We sell farm machinery under our own brand and have it made under contract.
Our growers lose days when fields are too wet for tractors, so we want an electric farm drone that spreads granules and can also spray.

1. Carry 50 kg of seed or fertiliser, 0.5 to 5 mm in grain, in a 70 L hopper. Empty it within a minute, over a band at least 6 m wide.
2. Weigh no more than 51 kg ready to fly, with battery and empty hopper.
3. Run on our existing battery: 52.2 V, 30 Ah, 345 A at most, 12 kg. Its body is 140 x 224 x 310 mm. It goes in from above; its contacts face down under a head that overhangs one side by 54 mm.
4. Fly at least 4 minutes from a full hopper.
5. Stand open on a 3.5 x 3.5 m pad. Fold by hand, without tools, to 1,300 x 900 x 950 mm for a pickup; rotor blades may overhang. It must know when it isn't locked open.
6. If one motor stops, still land under control.
7. Show the weight left in the hopper. The hopper must come off without tools, to make room for a spray tank that we will build to your mounts. Spray 5 L a minute on each side from a 2 bar supply, in fine drops.
8. Give the pilot a picture, see obstacles ahead, behind and below, and light the field at dusk.
9. Stand rain, fertiliser dust and a daily rinse with a hose.
10. We expect 20,000 a year. Aim for a factory cost of 4,000 US dollars without battery.
11. The maker builds outdoor machines in metal and plastic. It has no composite lay-up shop and no welders on the assembly line.

# The design

**Lifting 50 kg from a small pad**

The brief allows 101 kg at take-off. My parts add up to about 53.7 kg plus 2 kg of wire, so I size for 106 kg and return to the excess at the end. That is 1,040 N of lift.

Eight rotors in a flat ring would give redundancy. In a 3.5 m circle they could be 0.97 m across, 5.9 m² of disc in all. Four pairs of 1,372 mm rotors, one above the other, give the same 5.9 m² with four arms to fold instead of eight, so I take the pairs. Four single rotors of that size would need twice the torque each, and one dead motor would leave a corner with no lift.

Each pair carries 260 N on average. The air passes at √(260 / (2 x 1.2 x 1.48)) = 8.6 m/s, so the ideal power is 4 x 260 x 8.6 = 8.9 kW. I expect about 13.8 kW at the shafts: 10 N m at 1,650 rpm on each rotor. With losses the battery gives about 280 A. Rotors of 1.1 m would draw 280 x 1.372 / 1.1 = 349 A, more than the battery allows; that settles the diameter.

The motors are 48 rpm/V outrunners, bought as stator and magnet can, with 18 N m at peak. At 52.2 V they can't pass about 2,500 rpm. Each bell runs on two sealed 6003 bearings round a fixed hollow shaft. The 13 mm bore lets an 8 mm hose and a 2.8 mm cable pass straight through the lower motor, so an atomizer can hang under each rear pod and no spray boom has to fold.

Carbon blades would be lighter, but the maker has no lay-up shop and the cost aim rules out buying sixteen. I mould them in PA6-GF30. The inner blade is up to 13.8 mm thick, too thick for one shot, so it is moulded over a core of the same nylon. By estimate it flutters from about 3,000 rpm; that needs a test. A freshly charged battery's 58.8 V could turn a bare motor at 2,800, but with blades on, its 18 N m peak ends at 1,650 x √(18 / 10), or about 2,200.

**Arms that fold past each other**

The two cross frames lean 8° aft and the rear one stands 182 mm higher, measured square to them. The front arms fold back first, through 117°, and the rear arms fold forward over them, through 132°. Rubber-lined clips on the side beams hold them.

At peak torque one pod lifts 2 x 130 x 1.8 = 468 N. The arm is a bought carbon tube, 50 x 1.5 mm, with a section modulus of 2,690 mm³. At the mouth of the rear root the stress is 468 x 671 / 2,690 = 117 MPa. Such tubes commonly bear over 400; the supplier must confirm it for this one, pin holes included.

The root turns between two cheeks on an 8 mm pivot. If the pivot alone takes the moment, each cheek sees 468 x 775 / 67.5 = 5.4 kN. At the lower cheek, where the pivot is tapped M5, bending gives 5,400 x 4.85 / 41.6 = 630 MPa. Hence 42CrMo4, hardened to yield at 900 MPa; fatigue at its thread has to be worked out.

For the lock I consider a threaded collar, but it takes many turns and can be left half tight. A lever and link that pass 9 mm beyond centre pull the root onto its stop in one stroke. A nylon hook snaps over the lever, and a switch in the hook's saddle senses a magnet in the lever itself, so a half-shut lock is reported.

**A frame without welds**

One casting for the whole frame would be about 775 x 510 mm, with a step in it. I split it into two die-cast A380 trays, each closed by a 5 mm 6061 plate, and join them with two extruded beams, 30 x 60 mm. The beams are bolted to the trays. Ignoring weights that relieve it, the beam sees 468 N x 0.73 m = 342 N m at its load cell. The cable hole leaves 5,800 mm³ there: 59 MPa, or some 180 at the hole's edge, where 6061-T6 yields at 240.

Dowels and M6 screws tie each plate to the tongues that hold the beams. The right dowel stands in a slot across the aircraft, so the spacing of the two can scatter.

The skids are 28 x 1.5 mm tube, bent while soft and then aged. Their middles rise so that granules leave underneath. The tube clears the height of the disc's vanes by only about 6 mm, so the fan must be watched in trials.

**From hopper to field**

The hopper is one HDPE blow moulding: fertiliser doesn't attack it, and 70 L needs no seam to seal. It stands on three load cells, two on the beams and one on the front frame. Two ball-lock pins hold it down. The battery drops in behind it between two guides; the gap between hopper and battery is only about 4 mm, and less when the hopper is full. Its bulge must be calculated: if it touches, the weight reads wrong and the battery may jam.

For a minute's emptying I need 0.83 kg/s and aim at 1 kg/s. Vanes reaching 112 mm at 1,300 rpm ask for 1 x 136 x 0.112² = 1.7 N m. The stirrer's 2 N m through its 16:1 gearbox adds 0.13. The motor gives 0.65 N m, or 1.85 N m at the disc after a 3:1 toothed belt. Seal drag aside, that just covers 1 kg/s and leaves a sixth in hand at the required rate.

The granules press on the gate with about 60 N. At a friction of 0.5 and a radius of 45 mm that takes 1.4 N m; the servo's 3.2 N m becomes about 8 N m through 71:25 teeth, after losses. The rest is kept for jammed grains.

For spray, 5 L a minute through the 6 mm bore runs at 2.9 m/s and loses about 0.3 bar over 1.4 m of hose. Flinging it off the atomizer's rim at 10,000 rpm takes 0.083 x 1,047 x 0.031² = 0.084 N m, above the motor's rated 0.08. It needs a stronger motor, or less speed if the drops stay fine.

**Current through a folding joint**

Speed controllers in the frame would send six phase leads through each hinge. In the pods they need four supply leads and stand in the rotor wash. Each lies under a finned, gasketed case. The leads run inside the arm tubes, with their slack in the tube; fore-and-aft cables follow the beams.

The battery's socket is soldered to a heavy copper board with one plug per rotor. Those feeds are unfused: a blown fuse would stop a rotor, and the flight controller holds the total to 345 A. But a short could start a fire and starve all eight rotors, so each feed must get its own fuse on the board, one that carries the motor's peak for seconds, and its load through a landing on seven motors, but blows before its leads overheat. Which fuse does all that, and where eight of them fit on the board, has to be worked out. Payload and atomizer feeds have fuses.

Radars, cameras, lamps and position aerials are bought complete. The two 12 V converters sit in the nose, on a board whose middle posts carry their weight.

**Building and servicing**

Beams and frames are bolted first, then skids, clips and power board. Arms with their motors are laid in their forks before the plates close them; pivots, guides and covers follow. The spreader is built onto the hopper, which is lowered in last but for the battery. Once the blades and their plates are off, a key reaches the motor's foot screws through the bell, so a motor comes off whole.

**Against the brief**

1. Load: 70.3 L to the brim, met. 50 kg isn't shown yet, as the front motors then exceed their rated torque. Grains of 5 mm pass the 28 mm ports; but the gate can sag to a 0.5 mm gap, so its recess must be shallower to hold the finest. Emptying time and the 6 m band are to be tested; the vane tips run at 15 m/s.
2. Mass: missed. About 55.7 kg against 51, partly because of the glass-filled blades. Blades and castings must lose 4.7 kg, and how has to be worked out. As carbon blades would strain the cost aim, I ask the buyer which of the two comes first.
3. Battery: met at 280 A. Lift can rise by only (345/280)^⅔, or 15%, so a full aircraft climbs gently.
4. Flight time: met by calculation, 0.8 x 30 / 280 h = 5.1 minutes.
5. Size: met, 2,840 x 3,126 mm open and about 1,160 x 775 x 870 mm folded without blades. All four locks are sensed. Folding effort is to be tested.
6. One motor out: missed with a full hopper. The front pods then carry about 55% of the weight, 286 N each, and one rotor gives 234 N at its peak, which the motor bears only for seconds. So the flight controller unloads the diagonal pod too, and the lone front rotor gives only a third of the front's 572 N: 191 N, at 14.7 N m. It also opens the gate at once to shed load, as heavier motors would add to the mass. At 0.83 kg/s the hopper is half full after 30 seconds, and the need is then about 146 N, at 11.2 N m. Both torques are above the motor's rated 10 N m. Whether the motors bear that for a whole landing, with yaw held, has to be worked out; whether the aircraft lands under control, even half full, is to be tested.
7. Tool-free removal: met; the battery comes out first, as the hopper reaches under it, then two pins and one plug. Your tank uses the same three load cells and pins, and feeds two hose couplings under the rear frame. The weight reading in flight, spray flow and drop size are to be tested, the last two once the atomizers' motor or speed is changed.
8. Picture, sensing and lights: fitted; range to be tested.
9. Weather: drains, seals and gaskets are in place; to be tested. The nose covers have no gasket, so the boards there must be coated.
10. Cost: not costed; that must be done before release. Die castings, moulded blades and the blow-moulded hopper serve it at 20,000 a year.
11. Maker's limits: met. The carbon tubes are bought and nothing is welded.

Other weak spots are mine too. Some tail covers must flex about 0.3 mm to meet their screws. The front casting has small faces without draft, which they need before the die is cut. The surge arrays on the bus sockets stand off 60 V to survive a short to the battery, so they clamp above the transceivers' steady rating; transceivers that survive such a pulse must be chosen. The pods and stalks must be checked for resonance between about 38 and 58 Hz, where the blades pass, and up to 67 Hz for a landing on seven motors, and the spreader motor for heat over repeated loads. So must the front motors: in a full hover each gives 143 N, which takes 10 x 143 / 130 = 11 N m, above its rated 10. If they overheat, they must grow or the load move aft.

The model that follows has none of these changes yet: feed fuses, lighter parts, stronger or slower atomizer motors, a shallower gate recess, coated nose boards, draft on the front casting's small faces. All hold up its release, as do the costing, the front motors' heat and the landing on seven motors; the lighter parts also wait for the buyer's answer.

design.py (build123d, millimetres) builds the pieces and their assembly, and ends with product, the parts list, where each made piece names the folder of its shop programs. Part 1 of 5:

FILE: design.py
"""Coaxial agricultural drone with a 70 L spreading hopper. The nose points to -x."""
import math
from collections import namedtuple
from functools import cache

from build123d import *


X, Y, Z = Vector(1, 0, 0), Vector(0, 1, 0), Vector(0, 0, 1)
SIDES = (-1, 1)  # left, right
FLIP = Rot(180, 0, 0)
CUT, KEEP = Mode.SUBTRACT, Mode.INTERSECT
DRAFT = 1  # degrees, on castings and mouldings
STOCK = 0.5  # on cast faces that are machined
PITCH = {2.5: 0.45, 3: 0.5, 4: 0.7, 5: 0.8, 6: 1, 16: 1.5, 17: 1}  # ISO 261
CLEAR = {2.5: 2.9, 3: 3.4, 4: 4.5, 5: 5.5, 6: 6.6}  # ISO 273 medium
Bore = namedtuple("Bore", "at along d depth kind")  # kind: drill, blind, ream, dowel (blind and reamed), tap (blind) or tap through


def tan(degrees):
    return math.tan(math.radians(degrees))


def polar(radius, degrees, z=0):
    return Vector(radius, 0, z).rotate(Axis.Z, degrees)


def both(points):
    """The points, and their mirror images on the left side in reverse order."""
    return [*points, *[(p[0], -p[1], *p[2:]) for p in reversed(points) if p[1]]]


def point(frame, *at):
    return (frame * Pos(Vector(*at))).position


def way(frame, *direction):
    return (point(frame, *direction) - frame.position).normalized()


# ---- Skeleton. Both cross frames lean aft, so that the folded arms pass over each other.
DECK_TILT = 8
FRONT = Pos(-334, 0, 502) * Rot(0, DECK_TILT, 0)  # between the front arm pivots
REAR_X, REAR_Z = 485, 182
REAR = FRONT * Pos(REAR_X, 0, REAR_Z)  # between the rear arm pivots
Corner = namedtuple("Corner", "deck pivot_y heading reach fold roll hand")
FRONT_CORNER = Corner(FRONT, 236, 120, 745, 117, 13, 1)
REAR_CORNER = Corner(REAR, 233, 45, 775, 132, 0, -1)
ARMS = [(corner, side) for corner in (FRONT_CORNER, REAR_CORNER) for side in SIDES]
TUBE_D, TUBE_WALL = 50, 1.5
TUBE_Y = 24  # the tube's axis passes beside the pivot
TUBE_START, TUBE_END = 50, 48  # from the pivot, and from the rotor axis
CANT = 4  # the rotor axis leans toward the arm's root
ROTOR_D = 1372
ROTOR_ANGLES = (145, 118, 12, 6, 175, 55, 85, 130)  # upper and lower rotor of each arm
STOWED = (198, -198, 125, -125)  # where each arm's folded blades point, from the arm's outward direction
ROTOR_SPINS = (-1, 1, 1, -1, 1, -1, -1, 1)  # 1 is anticlockwise from above

# ---- Cross frames: a die-cast tray closed by a flat plate; their corners are the hinge forks.
FORK = 31  # half the gap between the cheeks
FLOOR, CHEEK, PLATE_T, WALL = 3, 6, 5, 3
UNDER = -FORK - FLOOR
TOP = FORK + PLATE_T
POST_D = 9
FRONT_OUTLINE = [(22, 201, 3), (38, 201, 4), (38, 229, 6), (4, 255, 14), (-78, 231, 9), (-52, 186, 20)]
SHELF_OUTLINE = [(-52, 186, 3), (-104, 186, 6), (-104, 128, 10), (-140, 96, 8)]
REAR_OUTLINE = [(150, 168, 12), (100, 212, 12), (62, 216, 10), (-4, 253, 14), (-38, 226, 6), (-38, 201, 4), (-20, 201, 3), (-20, 134, 8), (56, 134, 18)]
FRONT_POSTS = [(-46, 40), (-46, 104), (-46, 152), (17, 60), (17, 124)]
REAR_POSTS = [(145, 45), (145, 120), (124, 163), (52, 164), (61, 40)]
FRONT_WALLS = [[(-49, 0), (-49, 190), (-43, 212)], [(20, 0), (20, 164)]]
REAR_WALLS = [[(148, 0), (148, 150), (132, 164), (52, 164)], [(58, 0), (58, 100)], [(52, 164), (52, 184), (39, 200)]]
FRONT_PLATE_WINDOWS = [(-26, 0, 26, 110), (-16, 108, 44, 84)]  # x, y, length, width
REAR_PLATE_WINDOWS = [(103, 0, 68, 216), (6, 186, 28, 26)]  # the first lies under the power lid
FRONT_FLOOR_WINDOWS = [(-20, 128, 34, 30), (-96, 75, 46, 22), (-72, 0, 20, 24)]  # cable ways
DRAIN_AT, DRAIN_D = (140, 100), 4  # of the rear tray
FRONT_CHEEK, REAR_CHEEK = [(-82, 40, 167)], [(-40, 200, 167), (-40, 100, 113)]  # where the floor is as thick as a cheek: x0, x1, from y outward
FORK_TIE, TRAY_TIE, PLATE_TIE = (-2, 188, 158), (28, 154, 145), (32, 152, 138)  # x, y and heading of the bundle
COUPLING_AT, BULKHEAD_D = (130, 146), 16.3
LEG_PAD_Z = -41
LEG_SCREWS = [(x, y) for x in (-14, 14) for y in (-23, 23)]

# ---- Side beams
BEAM_W, BEAM_H, BEAM_WEB, BEAM_FLANGE = 30, 60, 2, 4
BEAM_Y, BEAM_SLOPE = 185, 20  # slope against the cross frames
BEAM_START, BEAM_Z, BEAM_END = 25, -10, REAR_X - 23
BEAM_L = math.hypot(BEAM_END - BEAM_START, (BEAM_END - BEAM_START) * tan(BEAM_SLOPE))
BEAM = FRONT * Pos(BEAM_START, 0, BEAM_Z) * Rot(0, -BEAM_SLOPE, 0)
BEAM_BOLTS = [(22, 18), (56, 14), (12, -18), (56, -18), (BEAM_L - 60, 18), (BEAM_L - 16, 18), (BEAM_L - 68, -18), (BEAM_L - 22, -18)]  # along, up
BEAM_SLEEVE = (6.2, 8, BEAM_W - 2 * BEAM_WEB - 0.2)  # keeps the bolts from crushing the beam
TONGUE_Y, TONGUE_T = BEAM_Y - BEAM_W / 2, 7
# Each tongue is the shear web between floor and plate: a dowel and two M6 screws pass the arm's pitching moment into its top.
FRONT_TONGUE = [(-49, UNDER), (94, UNDER), (94, FORK), (-12, FORK), (-24, -12, 10), (-49, -16)]  # x, z
REAR_TONGUE = [(-96, -82), (-70, -82), (40, -37), (40, -FORK), (-7, -FORK), (-12, FORK), (-58, FORK), (-96, -22)]
FRONT_TONGUE_XS, REAR_TONGUE_XS = (-8, 19, 56), (-14, -34, -54)  # screw, dowel, screw
TONGUE_BOSS_Y, TONGUE_BOSS_DS = 163.5, (11.5, 13.5, 11.5)
TONGUE_CORES = [(4.6, 21.5), (7, 30), (4.6, 21.5)]  # diameter and depth of their holes as cast
PLATE_DOWEL = (8, 20)
DOWEL_SLOT = (9, 8.03)  # length and width; it lies across the aircraft, so the right dowel holds the plate fore and aft only
FRONT_EAR = [(22, 138, 20), (64, 156, 6), (64, 169.7, 4), (22, 168.5, 6)]  # of the plate, over the tongue
REAR_EAR = [(-20, 186, 12), (-62, 172, 6), (-62, 155, 6), (-20, 134, 20)]

# ---- Clips for the folded arms: a nylon ring round a rubber liner, whose mouth is 3 narrower than the tube
CLIP_XS, CLIP_W, CLIP_RING, CLIP_WRAP, LINER_WRAP = (160, 368), 20, (30, 39), 118, 110  # wrap: degrees each way
CLIP_FOOT, CLIP_EAR, CLIP_SCREW_V = (44, 44, 4.4), 16, 14  # length, height, thickness; the screws along and across the beam
RIVET_NUT = (6, 9, 1, 10)  # M4: hole, head, head's height, length

# ---- Arm hinge and toggle lock, about the pivot: x along the open arm, y away from the fold
PIVOT_D, PIVOT_FIT, PIVOT_HEAD = 8, 0.05, (16.5, 4)
WASHER = (8.4, 16, 1.6)  # on the pivots of arms and blades, as fitted
FORK_DRAW, ROOT_PLAY = 0.2, 0.3  # how far the pivot's screw draws the cheeks in, and the end play that this leaves the arm
ROOT_HALF = FORK - WASHER[2] - (FORK_DRAW + ROOT_PLAY) / 2
ROOT_NOSE, HEEL_X, SOCKET_D, SOCKET_END = 10, 8, 57, 104
ROOT_SIDE, ROOT_COLLAR = TUBE_Y + SOCKET_D / 2, (60, 15)
ROOT_PIN_X, POD_PIN_X, TUBE_PIN = 85, -75, (4, 6)  # dowels bonded through the tube's wall
ROOT_CELLS = [(-5.5, 14), (17, 31), (34, 48)]
LEVER_PIVOT, LINK_PIN, KNEE_PIN = (22, 61), (50, 63.5), (120, 60.5)  # the knee lies 9 past the line through the other two
LINK_L = math.dist(LINK_PIN, KNEE_PIN)
LINK_ANGLE = math.degrees(math.atan2(KNEE_PIN[1] - LINK_PIN[1], KNEE_PIN[0] - LINK_PIN[0]))
LEVER_L, LEVER_H, LEVER_SLEEVE = 140, 30, (5.2, 7, 2 * FORK)
# The link's barrel has M6 at the clevis and M5 at the eye: one turn sets the lock 0.2 tighter.
LUG_T, LUG_END, BARREL_AF, BARREL_FROM, BARREL_TO = 5.6, LINK_PIN[1] + 6, 11, 25, 52
PIN_GRIP, PIN_PLAY = 0.08, 0.15  # a coiled pin, and the eye that turns on it, over the hole that grips it
CLEVIS = (12, 6, 20, 35)  # square, slot and pin, from the pin to the shoulder and to the stud's end
FOLD_STOP_X, FLIGHT_STOP = 28, (HEEL_X - POST_D / 2, ROOT_SIDE - 5)
CABLE_WAY_H = 48
STOP_X = HEEL_X + CABLE_WAY_H / 2 * tan(DRAFT)  # the heel bears on the stop above and below the cable way, next to the cheeks
# A sprung hook on the tube snaps over the shut lever's tip. The switch in its saddle senses the magnet in the lever's foot
LEVER_BACK, LEVER_FOOT_X = 12, LEVER_L - 5
SADDLE_Y, SADDLE_ENDS, SADDLE_HALF = TUBE_Y + TUBE_D / 2 + 2.5, (-14, 9), 14  # its ends are measured from the hook
HOOK_X, HOOK_T, HOOK_W, HOOK_BITE, HOOK_SWING = LEVER_PIVOT[0] + LEVER_L + 1.5, 2, 16, 2.2, 7
HOOK_Y = LEVER_PIVOT[1] + LEVER_BACK + 0.4
SWITCH_X, SWITCH_D, SWITCH_L = LEVER_PIVOT[0] + LEVER_FOOT_X, 6, 11

# ---- Motor 10033, heights from the middle of the pod
MOUNT_HALF, FOOT_R = 28, 25
FEET = [polar(FOOT_R, 45 + 90 * k) for k in range(4)]
BASE_Z, STATOR_Z, STATOR_D, STATOR_H, STATOR_BORE = 44, 54, 100, 33, 66
CAN_D, CAN_BORE, CAN_Z, BELL_Z, RIM_D = 111, 106, 54, 92, 135
MOTOR_BEARING = (17, 35, 10, 22.8)  # 6003: bore, outside, width, over the inner ring
WINDING_Z, BEARING_Z, HUB_Z = 47, 60, 108
SHAFT_D, SHAFT_BORE, SHAFT_HEAD, SHAFT_Z, SHAFT_ENDS = 17, 13, 21, 34, (116, 160)
SHIM_T, SHAFT_NUT = 1, (28, 5)  # KM3, M17 x 1: it clamps the inner rings and their spacer
TAIL_D, PEG_Z, PEG_D = 15.7, 148, 4  # the lower shaft's tail, and its cross hole for stalk or aerial
HUB_SCREWS, HUB_DOWELS = [polar(24.5, 45 + 90 * k) for k in range(4)], [polar(24.5, 90 * side) for side in SIDES]
HUB_DOWEL, KEY_HOLE_D = (4, 10), 5.6
HUB_DOWEL_PLAY, HUB_DOWEL_ZONE = 0.05, 0.05  # in the carrier, and the position tolerance of the holes in bell and carrier
CLAMP_SCREWS = [(x, y) for x in (-58, -92) for y in (-33, 33)]
SADDLE_FROM, SADDLE_TO, SADDLE_W, CLAMP_GAP = -44, -104, 78, 1
CLAMP_HEEL_W, CLAMP_NIP = 3.5, 0.2  # outside its screws the clamp comes down on two heels, so that its ears don't bend
IN_TUBE = Rot(0, CANT, 0)  # the tube's axis, seen from the pod

# ---- Rotor
BLADE_PIVOT, BLADE_BOLT_D, JAW_T, BLADE_ROOT_T, BLADE_ROOT_W, BLADE_ROOT_L, BLADE_SWING = 42, 8, 4, 13.8, 30, 32, 107
JAW_GAP = BLADE_ROOT_T + 2 * WASHER[2]
JAW_H = JAW_GAP + 2 * JAW_T  # the blade bolt's shoulder passes both plates
BLADE_Z = HUB_Z + JAW_T + WASHER[2] + BLADE_ROOT_T / 2
BLADE_L = ROTOR_D / 2 - BLADE_PIVOT
BLADE_CONE = 2
# The solid, thick inner blade keeps flutter and divergence above the motor's top speed
BLADE_ROWS = [(22, 27, 12.8, 0, 0), (45, 33, 12.8, 3.5, 0), (80, 56, 12, 17, -4), (125, 80, 11, 21, -9), (180, 88, 10.5, 18, -11), (260, 83, 9.5, 14, -9),
              (310, 78, 8.8, 12.5, -7.5), (360, 72, 8, 11, -6), (410, 66, 7.1, 10, -5), (460, 60, 6.2, 9, -4), (510, 54, 5.1, 8.2, -3.3), (560, 48, 4, 7.5, -3),
              (600, 42.5, 3.2, 7, -3.4), (628, 37.5, 2.7, 6.7, -4.3), (BLADE_L, 34, 2.4, 6.5, -5)]  # span, chord, thickness, pitch, sweep
# Too thick for one shot, the inner blade is moulded over a core of the same nylon
CORE_L, CORE_SHARE, CORE_COVER = 520, 0.42, 3.5  # the core's span and share of the thickness; nylon round its root and nose
BLADE_GATE = (6, 3)

# ---- Speed controller and pod cover
PCB_T = 1.6
# The board lies between an insulating sheet and a die-cast case, whose bosses bear on bare laminate and whose rim bears on a gasket
ESC_Y, INSULATOR_T = 27, 0.5
ESC_SEAT = ESC_Y - INSULATOR_T
ESC_BOARD = (-39, -43.5, 56, 39)
ESC_SCREWS = [(x, y) for x in (-33, 31) for y in (-23, 15)]
ESC_SINK = (8.5, -11, 95, 65)
ESC_ROOM, ESC_FET_Y, ESC_FET_H = 7, 3.8, 2.4
ESC_GASKET_T, ESC_GAP = 1.5, 1.15  # free and squeezed
ESC_PAD_T, ESC_RAIL = 0.8, (-1, ESC_FET_Y, 68, 10)  # the thermal pad as fitted
ESC_CANS, ESC_CAN_H = [(-28 + 11.2 * k, -34.5) for k in range(7)], 16.5
FIN_PITCH, ESC_FIN_H = 8.4, 20
ESC_FINS = [-22 + FIN_PITCH * k for k in (*range(6), 7, 8)]
ESC_SUPPLY, ESC_BUS, ESC_LIGHT, ESC_LOCK, ESC_PHASES, PHASE_PITCH = (47, 0), (46, 29), (-25.5, 27), (-34, 33.5), (-1, 28), 12
COVER_SCREWS, COVER_SEAT = (-22, 20), 60
POD_PROFILE = [(60, -62), (78, -28), (78, 28), (60, 62)]
POD_NECK = (82, 74)
POD_VENTS = [(x + FIN_PITCH / 2, z) for x in ESC_FINS[:5] for z in (-44, 44)]  # the rotor wash passes down through the fins
SHELL = 2

# ---- Atomizer and aerial under the lower motors
STALK_TOP, STALK_KNEE, STALK_D = -139, -222, 28
ATOMIZER_X, ATOMIZER_TOP, ATOMIZER_BOTTOM, ATOMIZER_D = -72, -292, -360, 42
STALK_SCREWS = [(-20.5, -148), (20.5, -148), (ATOMIZER_X - 27.5, -335), (ATOMIZER_X + 27.5, -335)]
ATOMIZER_DISC_D = 62
AERIAL_DRAIN_AT, AERIAL_DRAIN_D = (4, 0, 2 - SHAFT_ENDS[1]), 3  # lets out the rain that falls through the hollow shafts
HOSE = (8, 6)

# ---- Landing gear
SKID_D, SKID_WALL, SKID_Y, SKID_LEAN = 28, 1.5, 235, 6
SKID_R = 62  # the tightest bend that the tube bears
SKID_PATH = [(-344, 456), (-380, 114), (-354, 14), (-235, 14), (-139, 126), (114, 126), (234, 14), (380, 14), (396, 125), (240, 556)]  # x, z
SOCKET_L, SOCKET_OD, SOCKET_BOLT = 68, 35, 52
CROSSBAR_D, CROSSBAR_WALL, CROSSBAR_Z, CROSSBAR_GAP = 20, 1.5, 197, 18
TEE_SCREWS = [(26, 20), (22, -21), (39, 0)]

# ---- Nose, about the front frame. Skins are faceted lumps: corner points of one side, rounded by a radius.
NOSE_R, NOSE_RIM, NOSE_BACK = 8, -66, 10
NOSE_WING = [(-156, 60, -90), (-152, 95, -90), (-118, 186, -90), (-60, 200, -90), (40, 202, -90), (-146, 60, -22), (-130, 120, -14),
             (-113, 182, -14), (-58, 180, 42), (-56, 196, 30), (40, 178, 84), (40, 196, 68)]
NOSE_HUMP = [(-177, 38, -90), (-150, 52, -90), (40, 90, -90), (-174, 36, -6), (-80, 46, 62), (40, 48, 112), (40, 85, 76)]
NOSE_RIDGE = [(-160, 56, -90), (-160, 72, -90), (-127, 92, -90), (40, 96, -90), (40, 50, -90), (-158, 58, -26), (-158, 71, -26),
              (-122, 60, 7), (-126, 88, 3), (-52, 60, 56), (-52, 90, 56), (40, 60, 94), (40, 90, 94)]
NOSE_COLLAR = (108, 53, 28)  # round the radar: diameter at its foot, height at its middle, slope of its top
NOSE_NOTCHES = [(0, 50, 16, 2), (-118, 54, 11, 12), (118, 54, 11, 12)]  # in the rim, over the camera's neck and the chin: y, width, rise, run of the flanks
CHIN = [(-160, 45, -20), (-153, 95, -20), (-130, 140, -20), (12, 140, -20), (-157, 45, -76), (-150, 93, -76), (-127, 137, -76), (10, 137, -76),
        (-115, 70, -100), (-98, 122, -100), (8, 122, -100)]
CHIN_RIM, CHIN_SEAT, CHIN_SCREWS = -38, -64, [(-84, 114), (4, 104)]
PAYLOAD_AT = (-28, 58, -100 - NOSE_R)
CHIN_DRAINS = [(5, 0), (5, 84)]  # along the low edge of its floor
RADAR_X, RADAR_D, RADAR_BASE_D, RADAR_SEAM, RADAR_TOP = -126, 80, 88, 93, 188
RADAR_SCREWS = [(-112, 22), (-92, 22)]
LENS_Y, LENS_Z, STEREO_SCREW = 61, -33, (-133, 42)
LAMP_AT, LAMP_SIZE, LAMP_SCREWS = (-121, 170, -45), (30, 40, 82), [(-96, -9), (-96, 9)]
CAMERA_AT, CAMERA_SCREW = (-141, 0, -144), (-131, 13)
MODULE_AT, MODULE_L, MODULE_W, MODULE_SLOPE, MODULE_H = (-96, 75), 80, 34, 35, 55  # height at its middle
AERIAL_PLUGS = [(17, -6), (17, 6)]
MODULE_EAR, MODULE_BOSS, MODULE_BOARD, MODULE_BOARD_Z = 22, 33, (73, 27), 6
DAMPER = (8, 8)  # rubber bobbins carry the modules' boards
MODULE_SEAT = MODULE_BOARD_Z + PCB_T + DAMPER[1]
HUB_BOARD, HUB_AT, HUB_HOLES = (66, 170), (-18, 0, -42), [(x, y) for x in (-27, 27) for y in (-79, 0, 79)]  # the middle posts carry the converters
HUB_PLUGS = {"spine": (2, -58), "payload": (2, 58), "cell": (-5, 78), "left lamp": (-31, -78), "right lamp": (-31, 78),
             "flight": (-45, -62), "radio": (-45, 62), "stereo": (-45, -36), "radar": (-45, -14), "camera": (-45, 14)}  # about the front frame

# ---- Tail and battery, about the rear frame
TAIL_R = 6
TAIL_MIDDLE = [(112, 120, 20), (162, 120, 20), (114, 118, 48), (150, 118, 48), (160, 118, 38)]
TAIL_SIDE = [(62, 58, 20), (162, 58, 20), (162, 160, 20), (112, 196, 20), (63, 190, 20), (64, 60, 52), (140, 60, 52), (138, 154, 52), (106, 176, 52), (65, 176, 52),
             (160, 60, 38), (160, 158, 38), (111, 194, 38), (64, 188, 38)]
TAIL_SCREWS = [(143, 137), (110, 180)]
POWER_LID, POWER_LID_T, POWER_LID_SCREWS = (103, 0, 76, 240), 1.5, both([(76, 114), (130, 114)])
POWER_GASKET_T, POWER_GASKET_Z = 1, TOP - 0.15
POWER_LID_Z = POWER_GASKET_Z + POWER_GASKET_T
RTK_AT, RTK_D, RTK_H = (84, 148), 38, 58
BATTERY_BOX, BATTERY_HEAD = (-92, 48, 112, -252, 58), (102, 46, 42)  # x0, x1, half width, z0, z1; x1, half width, z0
CATCH_W, CATCH_T, CATCH_BITE, CATCH_ROOT, CATCH_SWING = 30, 0.8, 3.5, -20, 5  # the battery's catch reaches under the rear plate
GUIDE_TOP, GUIDE_L, GUIDE_SCREWS, GUIDE_Y, GUIDE_X = 30, 140, (22, 50), 100, 56
GUIDE_PROFILE = [(56, 90), (56, 117), (22, 117), (22, 106), (26, 106), (26, 113), (52, 113), (52, 90)]
SOCKET_X, SOCKET_SIZE, POWER_T = 85, (22, 70), 3.2
SOCKET_NECK, SOCKET_SCREWS = (20, 62), both([(SOCKET_X, 39)])
SIGNAL_POST_D, SIGNAL_PINS = 1.2, both([(-3, 3), (3, 3)])  # the battery reports charge, cell voltages, current and temperature
SOCKET_POST_D, SOCKET_POSTS = 3.4, both([(x, 19 + y) for x in (-5.5, 0, 5.5) for y in (-5.5, 0, 5.5)])
POWER_BOARD, POWER_AT, POWER_HOLES = (68, 184), (103, 0, -12), both([(-28, 43), (28.5, 84)])
FEEDS = [(x, side * y) for xs, y in (((0.5, 22.5), 16), ((-12.5, 12.5), 77)) for side in SIDES for x in xs]  # one a rotor; the front arms' lie under the board
POWER_PLUGS = {"rear bus": (2, 54), "front bus": (-14, 54), "atomizer": (21, 53), "cell": (-14, 44), "RTK": (2, 44)}  # on either side
SPINE_PLUG, THROTTLE_PLUG, REAR_RADAR_PLUG = (8, -25), (4, -36.5), (-27.5, 57)

# ---- Hopper. Rows: front x and z, rear x and z, half width, corner chamfer; all inside the edge radius.
HOPPER_R, HOPPER_WALL = 14, 3
CELL_H, CELL_SCREW, CELL_ALONG, FRONT_CELL_X = 22, 24, 335, 2.5
# Three riveted channels straddle the load cells; two ball-lock pins tie the hopper to the cells' live ends, so no load passes them by
FOOT, FOOT_RIVET_X, RIVET_D = (60, 24, 14, 3), 19, 4.8  # length, width, height, wall
FOOT_PIN_D, FOOT_PIN_Z = 5, 13.5
SHOULDER = [v for along in (30, 392) for v in tuple(point(BEAM, along, 0, BEAM_H / 2 + CELL_H + HOPPER_R))[::2]]  # lies on the side load cells
HOPPER_TOP = [(*SHOULDER, 198, 34), (-296, 580, 66, 654, 215, 38), (-275, 754, 76, 746, 217, 38), (-264, 768, 54, 768, 190, 44)]
HOPPER_WAIST = [(-256, 650, 62, 650, 146, 44), (-296, 378, 26, 378, 146, 44)]
HOPPER_FUNNEL = [(-295, 380, 24, 400, 142, 44), (-276, 300, 46, 300, 145, 46), (-180, 228, 54, 226, 140, 52), (-109, 186, -1, 186, 53, 31)]
HOPPER_DENTS = [(-195, 350, -105, 470, 152), (-170, 648, -30, 700, 224), (-250, 215, -196, 250, 124)]  # x0, z0, x1, z1, floor y
MOUTH_X, MOUTH, MOUTH_Z, LID_H = -106, (296, 296, 70), 798, 18
BEAD, BEAD_H, BARB, BARB_W = 2, 5, 1.2, 30
NECK_X, NECK_D, NECK_Z = -55, 130, 165
HOPPER_LUG = [(-3, 28, TOP + CELL_H + HOPPER_R), (50, 28, TOP + CELL_H + HOPPER_R), (-1, 28, 84), (50, 28, 120)]  # about the front frame

# ---- Spreader, about the top of its collar
SPREADER = Pos(NECK_X, 0, NECK_Z) * Rot(0, 0, 90)
COLLAR_H, DECK_Z, COLLAR_SCREW_Z, COLLAR_PAD = 26, -29, -12, 6
INSERT = (5, 6, 5)  # heat-set, for the collar screws: thread, outside, length
SPREADER_DECK, DECK_RIM, HOOD_Z = (292, 62, 14), -2, 12  # length, width, corner radius
PORT = (32, 60, 84)  # straight inner edge beside the belt case, outer radius, angle
GATE_T, GATE_D, GATE_TRAVEL, GATE_Z = 1.5, 128, 90, DECK_Z - 1.8
MODULE_M, GATE_TEETH, PINION_TEETH = 2, 71, 25
SERVO_X, SERVO_Z = -MODULE_M * (GATE_TEETH + PINION_TEETH) / 2, -19
SERVO_EARS = [(x, y) for x in (-34.85, 14.65) for y in (-5, 5)]  # standard servo case
BELT_PITCH, DRIVE_TEETH, DISC_TEETH, BELT_CENTRES, BELT_Z = 3, 16, 48, 100.8, -44.5  # HTD 3M, 300 long
SPREADER_MOTOR_SCREWS, BELT_TAKE_UP = [polar(12.5, 90 * k) for k in range(4)], 1  # the motor slides so far each way
CASE_SCREWS = [(x, y) for x in (-128, 128) for y in (-20, 20)]
MOTOR_DRAIN_X = 136  # rinsing water leaves the motor's bay through the belt case
SPREADER_BEARING, SPREADER_BEARING_Z, SEAT_PRESS = (8, 16, 5, 10.6), (-31, -57), 0.06  # 688
SPINDLE_TOP, SPINDLE_BOTTOM, SPINDLE_FLAT, SET_SCREW_Z = -6, -72, 3, -35
REDUCER_Z, REDUCER_D, REDUCER_H, REDUCER_EAR, REDUCER_RATIO, STIRRER_Z = 10 - COLLAR_H, 28, 32, 20, 16, 20  # the stirrer turns at 80 rpm
DISC_D, DISC_Z, DISC_VANES = 230, -75, 6


# ======== Features ========

def on(at=(0, 0, 0), along=Z):
    return Plane(Vector(at), x_dir=X if abs(Vector(along).X) < 1e-9 else None, z_dir=Vector(along))


def level(z):
    return Plane.XY.offset(z)


def outline(points, radius=0):
    """A polygon; a point's third number is its own corner radius."""
    clockwise = sum(a[0] * b[1] - a[1] * b[0] for a, b in zip(points, [*points[1:], points[0]])) < 0
    with BuildSketch() as sketch:
        Polygon(*[p[:2] for p in (points[::-1] if clockwise else points)], align=None)
        for p in points:
            if r := p[2] if len(p) > 2 else radius:
                fillet(sketch.vertices().sort_by_distance((*p[:2], 0))[0], r)
    return sketch.sketch


def oblong(x, y, length, width, radius):
    with BuildSketch() as sketch:
        with Locations((x, y)):
            RectangleRounded(length, width, radius)
    return sketch.sketch


def prism(sketch, height, draft=0):
    if not draft:
        return Solid.extrude(sketch.face(), Z * height)
    solid = Solid.extrude_taper(sketch.face(), Z * abs(height), draft)
    return solid if height > 0 else solid.mirror(Plane.XY)


def pad(sketch, plane, height, draft=0, mode=Mode.ADD):
    """Extrudes a sketch from a plane; with draft it narrows away from that plane."""
    add(plane * prism(sketch, height, draft), mode=mode)


def boss(at, d, height, draft=0, along=Z, mode=Mode.ADD):
    """A round boss, or with CUT a hole; with draft it narrows away from its foot."""
    plane = on(at, Vector(along) * math.copysign(1, height))
    tip = d / 2 - abs(height) * tan(draft)
    add(Solid.make_cone(d / 2, tip, abs(height), plane) if draft else Solid.make_cylinder(d / 2, abs(height), plane), mode=mode)


def block(x0, x1, y0, y1, z0, z1, mode=Mode.ADD, radius=0):
    solid = Solid.make_box(abs(x1 - x0), abs(y1 - y0), abs(z1 - z0), Plane((min(x0, x1), min(y0, y1), min(z0, z1))))
    add(solid.fillet(radius, solid.edges()) if radius else solid, mode=mode)


def turned(profile, at=(0, 0, 0), mode=Mode.ADD):
    """Revolves (radius, z) points about an upright axis."""
    add(Pos(at) * Solid.revolve(Plane.XZ * outline(profile).face(), 360, Axis.Z), mode=mode)


def rib(a, b, z, thickness, height, draft=DRAFT):
    with BuildSketch() as sketch:
        SlotCenterPoint(((a[0] + b[0]) / 2, (a[1] + b[1]) / 2), b, thickness)
    return level(z) * prism(sketch.sketch, height, draft)


def drilled(bores):
    """Drilled, reamed and tapped holes. A blind thread has its pilot hole and drill point under it."""
    tools = []
    for at, along, d, depth, kind in bores:
        profile = [(0, -1), (d / 2, -1), (d / 2, depth), (0, depth)]
        if kind in ("blind", "dowel"):
            profile[3] = (0, depth + 0.3 * d)
        if kind == "tap":
            core, floor = (d - PITCH[d]) / 2, depth + 3 * PITCH[d]
            profile[3:] = [(core, depth), (core, floor), (0, floor + 0.6 * core)]
        tools.append(on(at, along) * Solid.revolve(Plane.XZ * outline(profile).face(), 360, Axis.Z))
    add(tools, mode=CUT)


def lump(points, radius):
    """The faceted body round these corner points, with every edge rounded."""
    with BuildPart() as body:
        ConvexPolyhedron(points)
        offset(amount=radius, kind=Kind.ARC)
    return body.part


def blended(first, second, radius):
    """Two solids as one, with a fillet along their seam."""
    union = first.solid().fuse(second.solid()).solid()
    return union.fillet(radius, new_edges(first, second, combined=union))


def either_side(points):
    return [points, [(x, -y, z) for x, y, z in points]]


def tooth_outline(module, teeth, first, count, backlash=0.3):
    """Points of involute teeth of 20 degrees; the first tooth points to the angle `first`."""
    pitch_r = module * teeth / 2
    base = pitch_r * math.cos(math.radians(20))

    def involute(r):
        angle = math.acos(min(base / r, 1))
        return math.tan(angle) - angle

    radii = [pitch_r + module * k for k in (-1.25, -0.6, 0, 0.5, 1)]
    flank = [(r, math.degrees((math.pi * module - backlash) / (4 * pitch_r) + involute(pitch_r) - involute(r))) for r in radii]
    tooth = [(r, -a) for r, a in flank] + flank[::-1]
    return [tuple(polar(r, first + 360 * k / teeth + a))[:2] for k in range(count) for r, a in tooth]


# ======== Where the links stand ========

def hinge_on_deck(corner, side):
    return Pos(0, side * corner.pivot_y) * Rot(0, 0, side * corner.heading) * Rot(0 if side * corner.hand > 0 else 180, 0, 0)


def corner_point(corner, x, y):
    """A point of the right hinge, in the plan of its cross frame."""
    return tuple(point(hinge_on_deck(corner, 1), x, y))[:2]


def fold_stop(corner):
    return corner_point(corner, *tuple(Vector(FOLD_STOP_X, -ROOT_NOSE - POST_D / 2 - 0.6).rotate(Axis.Z, -corner.fold))[:2])


def knee_travel(fold):
    """How far the toggle's knee opens while the arm folds."""
    lever, pin = math.dist(LEVER_PIVOT, KNEE_PIN), Vector(LINK_PIN)
    spans = [(p - Vector(LEVER_PIVOT)).length for p in (pin, pin.rotate(Axis.Z, -fold))]
    return sum(math.degrees(math.acos((lever ** 2 + LINK_L ** 2 - span ** 2) / (2 * lever * LINK_L))) for span in spans)


HINGES = [corner.deck * hinge_on_deck(corner, side) for corner, side in ARMS]
UPS = [side * corner.hand for corner, side in ARMS]  # -1 where the hinge's parts lie upside down
PODS = [hinge * Pos(corner.reach, TUBE_Y) * Rot((0 if up > 0 else 180) - side * corner.roll, 0, 0) * IN_TUBE.inverse()
        for hinge, up, (corner, side) in zip(HINGES, UPS, ARMS)]
MOTORS = [pod * turn for pod in PODS for turn in (Pos(), FLIP)]
ROTORS = [pod * Rot(0, 0, ROTOR_ANGLES[2 * k + n]) * turn for k, pod in enumerate(PODS) for n, turn in enumerate((Pos(), FLIP))]
BLADE_PIVOTS = [rotor * Rot(0, 0, angle) * Pos(BLADE_PIVOT, 0, 0) for rotor in ROTORS for angle in (0, 180)]
BLADES = [pivot * Pos(0, 0, BLADE_Z) * (FLIP if k // 2 % 2 else Pos()) for k, pivot in enumerate(BLADE_PIVOTS)]
CCW_BLADES, CW_BLADES = [[blade for k, blade in enumerate(BLADES) if ROTOR_SPINS[k // 2] == spin] for spin in (1, -1)]
ESC_ON_MOTOR = Pos(0, -ESC_Y, 0) * Rot(90, 0, 0)
ESCS = [motor * ESC_ON_MOTOR for motor in MOTORS]
LINKS = [hinge * Pos(*LINK_PIN) * Rot(0, 0, LINK_ANGLE) for hinge in HINGES]
ATOMIZERS = [pod * Pos(ATOMIZER_X, 0, ATOMIZER_BOTTOM) for pod in PODS[2:]]


def upright(k, at, z):
    """A place at hinge k, z above its middle, with its own z up."""
    return HINGES[k] * Pos(*at, z * UPS[k]) * (Pos() if UPS[k] > 0 else FLIP)


SKIDS = [Pos(0, side * SKID_Y, SKID_D / 2) * Rot(side * SKID_LEAN, 0, 0) * Pos(0, 0, -SKID_D / 2) for side in SIDES]
LEG_LINES = [[point(skid, x, 0, z) for x, z in ends] for ends in (SKID_PATH[:2], SKID_PATH[:-3:-1]) for skid in SKIDS]  # top, knee


def leg_seat(deck, top, knee):
    """Where a leg meets the pads under its frame, turned so that the leg leans along x; and that lean."""
    top, knee = point(deck.inverse(), top), point(deck.inverse(), knee)
    down = (knee - top).normalized()
    at = top + down * ((LEG_PAD_Z - top.Z) / down.Z)
    return Pos(at) * Rot(0, 0, math.degrees(math.atan2(down.Y, down.X))), down.get_angle(-Z)


LEG_SEATS = [leg_seat(corner.deck, *line) for (corner, _), line in zip(ARMS, LEG_LINES)]
LEG_SOCKETS = [corner.deck * seat * Rot(0, -lean, 0) for (corner, _), (seat, lean) in zip(ARMS, LEG_SEATS)]
LEG_TURNS = (90, 90, 0, 0)  # the flange lies across the aircraft
LEG_FLANGES = [seat * Rot(0, 0, turn) for (seat, _), turn in zip(LEG_SEATS, LEG_TURNS)]
LEG_BOLTS = [Location(Plane(point(socket, 0, 0, -SOCKET_BOLT), x_dir=top - knee, z_dir=way(skid, Y).cross(top - knee) * end))
             for socket, (top, knee), skid, end in zip(LEG_SOCKETS, LEG_LINES, SKIDS * 2, (-1, -1, 1, 1))]
TEES = [Location(Plane(knee + (top - knee) * ((CROSSBAR_Z - knee.Z) / (top.Z - knee.Z)), x_dir=Y * -side, z_dir=(Y * -side).cross(top - knee)))
        for (top, knee), (_, side) in zip(LEG_LINES, ARMS)]
CROSSBAR_L = 2 * (abs(TEES[0].position.Y) - CROSSBAR_GAP)
REAR_RADAR = Pos(TEES[2].position.X, 0, CROSSBAR_Z)
MODULES = [FRONT * Pos(MODULE_AT[0], side * MODULE_AT[1], -FORK) for side in SIDES]
CELLS = [*[BEAM * Pos(CELL_ALONG, side * BEAM_Y, BEAM_H / 2) for side in SIDES], FRONT * Pos(FRONT_CELL_X, 0, TOP) * Rot(0, 0, 90)]
HUB = FRONT * Pos(HUB_AT) * FLIP
POWER = REAR * Pos(POWER_AT)
PAYLOAD_SOCKET = FRONT * Pos(PAYLOAD_AT)
COUPLINGS = [REAR * Pos(COUPLING_AT[0], side * COUPLING_AT[1], UNDER) for side in SIDES]


# ======== Frame ========

def plate_screws(corner):
    posts = FRONT_POSTS if corner is FRONT_CORNER else REAR_POSTS
    return both([*posts, corner_point(corner, *FLIGHT_STOP), fold_stop(corner)])


def tongue_bosses(corner):
    return [(x, TONGUE_BOSS_Y) for x in (FRONT_TONGUE_XS if corner is FRONT_CORNER else REAR_TONGUE_XS)]


def tongue_screws(corner):
    return both(tongue_bosses(corner)[::2])


def plate_dowels(corner):
    return both(tongue_bosses(corner)[1:2])


def frame_bores(corner):
    """What both cross frames have drilled: pivots, plate screws and dowels, leg pads, beam bolts."""
    front = corner is FRONT_CORNER
    beam = corner.deck.inverse() * BEAM
    return [*[Bore((0, side * corner.pivot_y, -FORK), -Z, PIVOT_D, CHEEK + 1, "ream") for side in SIDES],
            *[Bore((*at, -FORK), -Z, 5, 12, "tap through") for at in both([corner_point(corner, *LEVER_PIVOT)])],
            *[Bore((*at, FORK), -Z, 6, 17, "tap") for at in tongue_screws(corner)],
            *[Bore((*at, FORK), -Z, PLATE_DOWEL[0], PLATE_DOWEL[1] - PLATE_T + 1, "dowel") for at in plate_dowels(corner)],
            *[Bore((*at, FORK), -Z, 4, 11, "tap") for at in plate_screws(corner)],
            *[Bore(point(flange, *at), Z, 5, 12, "tap") for flange in (LEG_FLANGES[:2] if front else LEG_FLANGES[2:]) for at in LEG_SCREWS],
            *[Bore(point(beam, x, side * TONGUE_Y, z), Y * -side, 6, TONGUE_T + 2.5, "tap through") for x, z in (BEAM_BOLTS[:4] if front else BEAM_BOLTS[4:]) for side in SIDES]]


FRONT_BORES = [*frame_bores(FRONT_CORNER),
               *[Bore((*at, -FORK), -Z, CLEAR[4], FLOOR + 1, "drill") for at in both([*RADAR_SCREWS, CAMERA_SCREW])],
               *[Bore((*at, -FORK), -Z, 3, FLOOR + 1, "tap through") for at in both(
                   [STEREO_SCREW, *[(x, LAMP_AT[1] + y) for x, y in LAMP_SCREWS], *[(MODULE_AT[0], MODULE_AT[1] + side * MODULE_EAR) for side in SIDES]])],
               *[Bore((HUB_AT[0] + x, y, HUB_AT[2]), Z, 3, 7, "tap") for x, y in HUB_HOLES],
               *[Bore((*at, CHIN_SEAT), Z, 3, 8, "tap") for at in both(CHIN_SCREWS)]]
REAR_BORES = [*frame_bores(REAR_CORNER),
              *[Bore((POWER_AT[0] + x, y, POWER_AT[2]), -Z, 3, 7, "tap") for x, y in POWER_HOLES],
              *[Bore((GUIDE_X, side * GUIDE_Y, GUIDE_TOP - z), X, 5, 10, "tap through") for side in SIDES for z in GUIDE_SCREWS]]


def tie_slots(tie, z, height, draft=0):
    x, y, heading = tie
    return [Pos(x, side * y, z) * Rot(0, 0, side * heading) * prism(oblong(0, across, 9, 6, 2), height, draft) for side in SIDES for across in (-8, 8)]


def tongue(profile):
    """The wall that a side beam is bolted to."""
    x0, x1 = min(p[0] for p in profile), max(p[0] for p in profile)
    plan = oblong((x0 + x1) / 2, TONGUE_Y - TONGUE_T / 2 + STOCK, x1 - x0 - 1, TONGUE_T + 2 * STOCK, 2)
    with BuildPart() as wall:
        pad(plan, level(UNDER), 70, DRAFT / 2)
        pad(plan, level(UNDER), -55, DRAFT / 2)
        pad(outline(profile), Plane.XZ, -200, mode=KEEP)
    return wall.part


def tray_half(corner, floor, thick, walls, tongue_profile):
    """The right half of a cross frame as cast."""
    height = 2 * FORK
    plan = outline(both(floor))
    underside = level(UNDER) * prism(plan, FLOOR - CHEEK)
    with BuildPart() as half:
        pad(plan, level(UNDER), FLOOR)
        add([underside & Solid.make_box(x1 - x0, 200, CHEEK, Plane((x0, y, UNDER - CHEEK))) for x0, x1, y in thick])
        for run in walls:
            add([rib(a, b, -FORK, WALL + 0.4, height, DRAFT / 2) for a, b in zip(run, run[1:])])
        add(tongue(tongue_profile))
        for at in FRONT_POSTS if corner is FRONT_CORNER else REAR_POSTS:
            boss((*at, -FORK), POST_D, height, DRAFT / 2)
        grown = 2 * FORK * tan(DRAFT / 2)
        for at, d in zip(tongue_bosses(corner), TONGUE_BOSS_DS):
            boss((*at, UNDER), d + grown, FORK - UNDER, DRAFT / 2)
        boss((*fold_stop(corner), -FORK), POST_D + grown, height, DRAFT / 2)
        for at in (fold_stop(corner), corner_point(corner, *FLIGHT_STOP)):
            boss((*at, -FORK - CHEEK), 6, 2.5, 5, mode=CUT)
        flight_stop = Pos(*corner_point(corner, *FLIGHT_STOP), -FORK) * Rot(0, 0, corner.heading)
        pad(oblong(0.6, 0, POST_D + grown + 1.2, POST_D - 0.4, 1.5), Plane(flight_stop), height, DRAFT / 2)
        for at in LEG_SCREWS:
            foot = point(LEG_FLANGES[1 if corner is FRONT_CORNER else 3], *at)
            boss((foot.X, foot.Y, UNDER), 12, LEG_PAD_Z - UNDER, 3)
        boss((*corner_point(corner, *LEVER_PIVOT), UNDER), 11, LEG_PAD_Z + 1 - UNDER, 3)
        for (x, y), (d, depth) in zip(tongue_bosses(corner), TONGUE_CORES):  # cored from both ends
            boss((x, y, FORK), d, -depth, DRAFT, mode=CUT)
            boss((x, y - 1.2, -80), 8.4, 80 + FORK - depth - 8, DRAFT, mode=CUT)
        split(bisect_by=Plane.XZ, keep=Keep.BOTTOM)
    return half.part


CAPPED_SCREW = (point(LEG_FLANGES[1], *LEG_SCREWS[1]), 3.6)  # the leg screw beside the front tongue, and its hole as cast


@cache
def front_frame_casting():
    with BuildPart() as frame:
        add(tray_half(FRONT_CORNER, FRONT_OUTLINE[:-1] + SHELF_OUTLINE, FRONT_CHEEK, FRONT_WALLS, FRONT_TONGUE))
        for y, x in ((36, -122), (108, -122), (146, -100)):  # ribs of the nose shelf
            add(rib((-49, y), (x, y), -FORK, WALL, 14))
        foot, pilot = CAPPED_SCREW
        add(rib((foot.X - 2.5, foot.Y), (foot.X, foot.Y), -FORK, POST_D - 1, 8, 3))
        boss(foot, pilot, 13, DRAFT, mode=CUT)
        for at in CHIN_SCREWS:
            boss((*at, UNDER), 8.5, CHIN_SEAT - UNDER, DRAFT)
        mirror(about=Plane.XZ)
        for x, y in HUB_HOLES:
            boss((HUB_AT[0] + x, y, UNDER), 8, HUB_AT[2] - UNDER, 3)
        add(tie_slots(FORK_TIE, -FORK, -CHEEK, 2), mode=CUT)
        for x, y, length, width in both(FRONT_FLOOR_WINDOWS):
            pad(oblong(x, y, length, width, 6), level(UNDER), FLOOR, mode=CUT)
    return frame.part


@cache
def rear_frame_casting():
    with BuildPart() as frame:
        add(tray_half(REAR_CORNER, REAR_OUTLINE, REAR_CHEEK, REAR_WALLS, REAR_TONGUE))
        for x, y in POWER_HOLES[:2]:
            boss((POWER_AT[0] + x, y, -FORK), 8, POWER_AT[2] + FORK, 1.5)
        boss((*COUPLING_AT, UNDER), BULKHEAD_D, FLOOR, mode=CUT)
        pad(oblong(GUIDE_X + 3.5, GUIDE_Y, 7 + 4 * STOCK, 22, 1.5), level(UNDER), FORK - UNDER, DRAFT / 2)  # seat of the battery guide
        mirror(about=Plane.XZ)
        pad(oblong(GUIDE_X + 2, 0, 10, CATCH_W + 4, 1), level(FORK), -12, 3, CUT)  # for the battery's catch
        add(tie_slots(TRAY_TIE, -FORK, -CHEEK, 2), mode=CUT)
        for at in both([DRAIN_AT]):
            boss((*at, UNDER), DRAIN_D, FLOOR, mode=CUT)
    return frame.part


SEAT_CUTTER, SEAT_RUN = 20, 85


def stop_faces(corner):
    """What is milled off the flight stops, so that both pads of the heel bear."""
    return [hinge_on_deck(corner, side) * Solid.make_box(3, POST_D + 2, 2 * FORK, Plane((STOP_X, FLIGHT_STOP[1] - POST_D / 2 - 1, -FORK))) for side in SIDES]


def make_front_frame():
    with BuildPart() as frame:
        add(front_frame_casting())
        for side in SIDES:  # seats of the side beams
            pad(oblong(BEAM_START + SEAT_RUN / 2, side * (TONGUE_Y + SEAT_CUTTER / 2), SEAT_RUN + SEAT_CUTTER, SEAT_CUTTER, SEAT_CUTTER / 2 - 0.01), level(LEG_PAD_Z), 80, mode=CUT)
        add(stop_faces(FRONT_CORNER), mode=CUT)
        drilled(FRONT_BORES)
    return frame.part

def make_rear_frame():
    with BuildPart() as frame:
        add(rear_frame_casting())
        for side in SIDES:  # seats of the side beams and of the battery guides
            block(BEAM_END - REAR_X, BEAM_END - REAR_X - SEAT_RUN, side * TONGUE_Y, side * (TONGUE_Y + SEAT_CUTTER), -100, TOP, CUT)
        block(GUIDE_X - 5, GUIDE_X, -GUIDE_Y - 15, GUIDE_Y + 15, UNDER - 1, TOP, CUT)
        add(stop_faces(REAR_CORNER), mode=CUT)
        drilled(REAR_BORES)
    return frame.part


def plate_bores(corner):
    return [Bore((*at, PLATE_T), -Z, d, PLATE_T + 1, kind) for places, d, kind in (
        (both([(0, corner.pivot_y)]), PIVOT_D, "ream"), (plate_dowels(corner)[1:], PLATE_DOWEL[0], "ream"), (both([corner_point(corner, *LEVER_PIVOT)]), 5.2, "drill"),
        (plate_screws(corner), CLEAR[4], "drill"), (tongue_screws(corner), CLEAR[6], "drill")) for at in places]


FRONT_PLATE_BORES = [*plate_bores(FRONT_CORNER), Bore((FRONT_CELL_X, 0, PLATE_T), -Z, 12, PLATE_T + 1, "drill"),
                     *[Bore((FRONT_CELL_X, side * CELL_SCREW, PLATE_T), -Z, 4, PLATE_T + 2, "tap through") for side in SIDES]]
REAR_PLATE_BORES = [*plate_bores(REAR_CORNER), *[Bore((*at, PLATE_T), -Z, 3, PLATE_T + 1, "tap through") for at in both(TAIL_SCREWS) + POWER_LID_SCREWS],
                    *[Bore((RTK_AT[0] + x, side * RTK_AT[1], PLATE_T), -Z, d, PLATE_T + 1, "drill") for side in SIDES for x, d in ((-12, CLEAR[3]), (0, 12), (12, CLEAR[3]))]]


def frame_plate(corner, edge, windows, bores, slots=()):
    with BuildPart() as plate:
        with BuildSketch():
            add(outline(both(edge)))
            for x, y, length, width in both(windows):
                add(oblong(x, y, length, width, 8), mode=CUT)
        extrude(amount=PLATE_T)
        for slot in slots:
            add(slot, mode=CUT)
        if bores:
            drilled(bores)
            with BuildSketch(), Locations(plate_dowels(corner)[0]):
                SlotOverall(*DOWEL_SLOT, rotation=90)
            extrude(amount=PLATE_T, mode=CUT)
    return plate.part


def make_front_plate(bores=FRONT_PLATE_BORES):
    return frame_plate(FRONT_CORNER, FRONT_EAR + FRONT_OUTLINE, FRONT_PLATE_WINDOWS, bores)


def make_rear_plate(bores=REAR_PLATE_BORES):
    return frame_plate(REAR_CORNER, REAR_OUTLINE[:-2] + REAR_EAR + REAR_OUTLINE[-1:], REAR_PLATE_WINDOWS, bores, tie_slots(PLATE_TIE, 0, PLATE_T))


CLIPS = [FRONT * Pos(x, side * (BEAM_Y + BEAM_W / 2), BEAM_Z + (x - BEAM_START) * tan(BEAM_SLOPE)) * Location(Plane((0, 0, 0), x_dir=Y * side, z_dir=X * side * rise))
         for x, rise in zip(CLIP_XS, (-1, 1)) for side in SIDES]  # on the beam's middle line: x points outward, y toward the folded arm
CLIP_NUTS = [clip * Pos(0, CLIP_SCREW_V, end * CLIP_EAR) * Rot(0, 90, 0) for clip in CLIPS for end in SIDES]
BEAM_BORES = [*[Bore((x, -BEAM_W / 2, z), Y, CLEAR[6], BEAM_W + 1, "drill") for x, z in BEAM_BOLTS],
              *[Bore((at.X, -BEAM_W / 2, at.Z), Y, RIVET_NUT[0], BEAM_W + 1, "drill") for nut in CLIP_NUTS if (at := point(BEAM.inverse() * nut)).Y > 0],
              *[Bore((CELL_ALONG + side * CELL_SCREW, 0, BEAM_H / 2), -Z, 4, BEAM_FLANGE + 2, "tap through") for side in SIDES],
              Bore((CELL_ALONG, 0, BEAM_H / 2), -Z, 12, BEAM_FLANGE + 1, "drill")]


def beam_section():
    with BuildSketch() as section:
        RectangleRounded(BEAM_W, BEAM_H, 3)
        RectangleRounded(BEAM_W - 2 * BEAM_WEB, BEAM_H - 2 * BEAM_FLANGE, 2, mode=CUT)
    return section.sketch


def make_side_beam():
    with BuildPart() as beam:
        pad(beam_section(), Plane.YZ.offset(-20), BEAM_L + 40)
        end = X.rotate(Axis.Y, BEAM_SLOPE)
        split(bisect_by=Plane((0, 0, 0), z_dir=end))
        split(bisect_by=Plane((BEAM_L, 0, 0), z_dir=-end))
        drilled(BEAM_BORES)
    return beam.part


def clip_centre(k):
    """Where the axis of the folded tube passes its clip."""
    tube = CLIPS[k].inverse() * HINGES[k] * Rot(0, 0, -ARMS[k][0].fold) * Pos(0, TUBE_Y)
    return tube.position - way(tube, X) * (tube.position.Z / way(tube, X).Z)


def clip_mouth(wrap):
    return outline([(0, 0), *[tuple(polar(90, turn * (180 - wrap)))[:2] for turn in (-1, 0, 1)]])


def clip_moulding(k):
    (length, height, thick), (inner, outer), centre = CLIP_FOOT, CLIP_RING, clip_centre(k)
    with BuildSketch() as profile:
        add(outline([(1, 1 - height / 2), (thick - 1, 1 - height / 2), *[tuple(centre + polar(outer - 1, angle))[:2] for angle in (-80, 165)], (thick - 1, height / 2 - 1), (1, height / 2 - 1)]))
        with Locations(centre):
            Circle(outer)
            Circle(inner, mode=CUT)
            add(clip_mouth(CLIP_WRAP), mode=CUT)
        fillet(profile.vertices().sort_by(Axis.X)[-2:], 2)
    with BuildSketch() as pocket:
        add(profile.sketch)
        offset(amount=-WALL)
        Rectangle(2 * thick + 0.4, 200, mode=CUT)
    ears = oblong((thick + RIVET_NUT[2]) / 2, 0, thick - RIVET_NUT[2] + 2 * CLIP_EAR * tan(DRAFT / 2), height, 0.5)  # they lie on the heads of the rivet nuts
    with BuildPart() as clip:
        for end in SIDES:
            pad(profile.sketch, Plane.XY, end * CLIP_W / 2, 0.7)
            pad(oblong(thick / 2, 0, thick, height - 1, 0.4), Plane.XY, end * (CLIP_EAR - 5), DRAFT / 2)
            pad(ears, Plane.XY, end * length / 2, DRAFT / 2)
            pad(pocket.sketch, level(end * CLIP_W / 2), -end * (CLIP_W - WALL) / 2, DRAFT, CUT)
    return clip.part


def arm_clip(k):
    with BuildPart() as clip:
        add(clip_moulding(k))
        drilled(CLIP_BORES)
    return clip.part


def make_front_arm_clip():
    return arm_clip(0)


def make_rear_arm_clip():
    return arm_clip(2)


def make_clip_liner():
    r, outer = TUBE_D / 2, CLIP_RING[0]
    with BuildPart() as liner:
        with BuildSketch():
            with BuildLine():
                ThreePointArc(polar(-r, LINER_WRAP), (-r, 0), polar(-r, -LINER_WRAP))
                ThreePointArc(polar(-outer, CLIP_WRAP), (-outer, 0), polar(-outer, -CLIP_WRAP))
                for end in SIDES:  # lead-in
                    Polyline(polar(-r, end * LINER_WRAP), polar(1 - outer, end * (CLIP_WRAP + 1)), polar(-outer, end * CLIP_WRAP))
            make_face()
        extrude(amount=CLIP_W / 2, both=True)
    return liner.part


CLIP_BORES = [Bore((CLIP_FOOT[2], CLIP_SCREW_V, end * CLIP_EAR), -X, CLEAR[4], CLIP_FOOT[2] + 1, "drill") for end in SIDES]
GUIDE_BORES = [Bore((GUIDE_X, GUIDE_Y, end * (GUIDE_L / 2 - z)), -X, CLEAR[5], 5, "drill") for z in GUIDE_SCREWS for end in SIDES]


def make_battery_guide():
    with BuildPart() as guide:
        pad(outline(GUIDE_PROFILE, 1), level(-GUIDE_L / 2), GUIDE_L)
        drilled(GUIDE_BORES)
    return guide.part


# ======== Landing gear ========

SKID_BORES = [Bore(point(SKIDS[1].inverse() * bolt, 0, 0, SKID_D / 2), way(SKIDS[1].inverse() * bolt, -Z), CLEAR[4], SKID_D + 1, "drill") for bolt in LEG_BOLTS[1::2]]


def make_skid():
    with BuildPart() as skid:
        with BuildLine(Plane.XZ) as path:
            FilletPolyline(*SKID_PATH, radius=SKID_R)
        start, second = [Vector(x, 0, z) for x, z in SKID_PATH[:2]]
        with BuildSketch(Plane(start, x_dir=Y, z_dir=second - start)):
            Circle(SKID_D / 2)
            Circle(SKID_D / 2 - SKID_WALL, mode=CUT)
        sweep(path=path.wire())
        drilled(SKID_BORES)
    return skid.part


LEG_FLANGE_T = 6


def socket_flange(k):
    """The flange's upper face, seen from the socket, whose z runs up the leg."""
    return Rot(0, LEG_SEATS[k][1], 0) * Rot(0, 0, LEG_TURNS[k])


def socket_bores(k):
    """Flange holes, and the cross bolt's hole for the left and for the right leg."""
    bolts = [LEG_SOCKETS[n].inverse() * LEG_BOLTS[n] for n in (k, k + 1)]
    return [*[Bore(point(socket_flange(k), *at), way(socket_flange(k), -Z), CLEAR[5], LEG_FLANGE_T + 1, "drill") for at in LEG_SCREWS],
            *[Bore(point(bolt, 0, 0, SOCKET_OD / 2), way(bolt, -Z), CLEAR[4], SOCKET_OD + 1, "drill") for bolt in bolts]]


def leg_depth(k):
    """From the socket's mouth to the shoulder that stands on the leg's end."""
    return SOCKET_L + point(LEG_SOCKETS[k].inverse(), LEG_LINES[k][0]).Z


def socket_casting(k):
    lean, flange = LEG_SEATS[k][1], Plane(socket_flange(k))
    plan = Rot(0, 0, LEG_TURNS[k]) * oblong(0, 0, 47, 61, 9)
    with BuildPart() as socket:
        pad(plan, level(15), -40, DRAFT)
        split(bisect_by=flange.offset(-LEG_FLANGE_T))
        boss((0, 0, 15), SOCKET_OD + 2 * (15 + SOCKET_BOLT) * tan(DRAFT), -15 - SOCKET_L, DRAFT)
        split(bisect_by=flange, keep=Keep.BOTTOM)
        boss((0, 0, -SOCKET_L), SKID_D - STOCK, leg_depth(k) - STOCK, DRAFT / 2, mode=CUT)
        boss((0, 0, 15), SKID_D - 2 * SKID_WALL, leg_depth(k) - STOCK - SOCKET_L - 15, DRAFT, mode=CUT)
    return socket.part


def leg_socket(k):
    with BuildPart() as socket:
        add(socket_casting(k))
        boss((0, 0, -SOCKET_L), SKID_D + 0.2, leg_depth(k), mode=CUT)
        drilled(socket_bores(k))
    return socket.part


def make_front_leg_socket():
    return leg_socket(0)


def make_rear_leg_socket():
    return leg_socket(2)


TEE_L, TEE_WEB, TEE_BOSS, TEE_CROWN, TEE_HEEL = 48, 3, 10, 14, 19


TEE_LEG = sum((way(tee.inverse(), top - knee) for tee, (top, knee) in zip(TEES, LEG_LINES)), Vector()).normalized()


def tee_room():
    with BuildPart() as room:
        boss(TEE_LEG * -40, SKID_D, 80, along=TEE_LEG)
        boss((CROSSBAR_GAP - 1, 0, 0), CROSSBAR_D, 40, along=X)
        boss((0, 0, 0), CROSSBAR_D - 4, 20, along=X)
    return room.part


def tee_half(side):
    """Half of the clamp between leg and crossbar: the screws pass the cap and bite in the body."""
    with BuildPart() as tee:
        boss(TEE_LEG * -32, SKID_D + 6, 64, along=TEE_LEG)
        boss((0, 0, 0), CROSSBAR_D + 6, 50, along=X)
        pad(oblong(0, 0, 60, 120, 3), Plane((0, 0, 0), x_dir=TEE_LEG), side * 20, DRAFT, KEEP)
        pad(oblong(0, 0, 2 * TEE_L, 120, 3), Plane.XY, side * 20, DRAFT, KEEP)
        pad(outline([(8, -29), (26, -29, 5), (40, -8), (40, 8), (30, 27, 5), (12, 27)]), Plane.XY, side * TEE_WEB)
        boss((*TEE_SCREWS[2], 0), 9, TEE_CROWN if side > 0 else -TEE_HEEL, DRAFT)
        for at, deep in zip(TEE_SCREWS, (TEE_BOSS, TEE_BOSS, TEE_HEEL)):
            if side < 0:
                boss((*at, 0), 8, -TEE_BOSS, DRAFT)
            boss((*at, side * deep), 4.2 if side > 0 else 3.05, -side * deep, DRAFT / 2, mode=CUT)
        add(tee_room(), mode=CUT)
        block(-30, 60, -40, 40, -0.2, 0.2, CUT)  # the halves draw shut on the tubes
    return tee.part


def make_tee_cap():
    return tee_half(1)


def make_tee_body():
    return tee_half(-1)


CROSSBAR_BORES = [Bore((x, 0, CROSSBAR_D / 2), -Z, 4, CROSSBAR_D + 1, "drill") for x in (TEE_SCREWS[2][0] - CROSSBAR_GAP, CROSSBAR_L + CROSSBAR_GAP - TEE_SCREWS[2][0])]


def make_crossbar():
    with BuildPart() as bar:
        with BuildSketch(Plane.YZ):
            Circle(CROSSBAR_D / 2)
            Circle(CROSSBAR_D / 2 - CROSSBAR_WALL, mode=CUT)
        extrude(amount=CROSSBAR_L)
        drilled(CROSSBAR_BORES)
    return bar.part


# ======== Arm root and lock ========

MAGNET_D, MAGNET_H = 3, 2
ROOT_BORES = [Bore((0, 0, ROOT_HALF), -Z, PIVOT_D, 2 * ROOT_HALF + 1, "ream"), Bore((*LINK_PIN, LUG_T / 2), -Z, CLEVIS[1] + PIN_PLAY, LUG_T + 1, "ream"),
              *[Bore((ROOT_PIN_X, TUBE_Y, end * SOCKET_D / 2), Z * -end, TUBE_PIN[0] + 0.1, 5, "drill") for end in SIDES]]
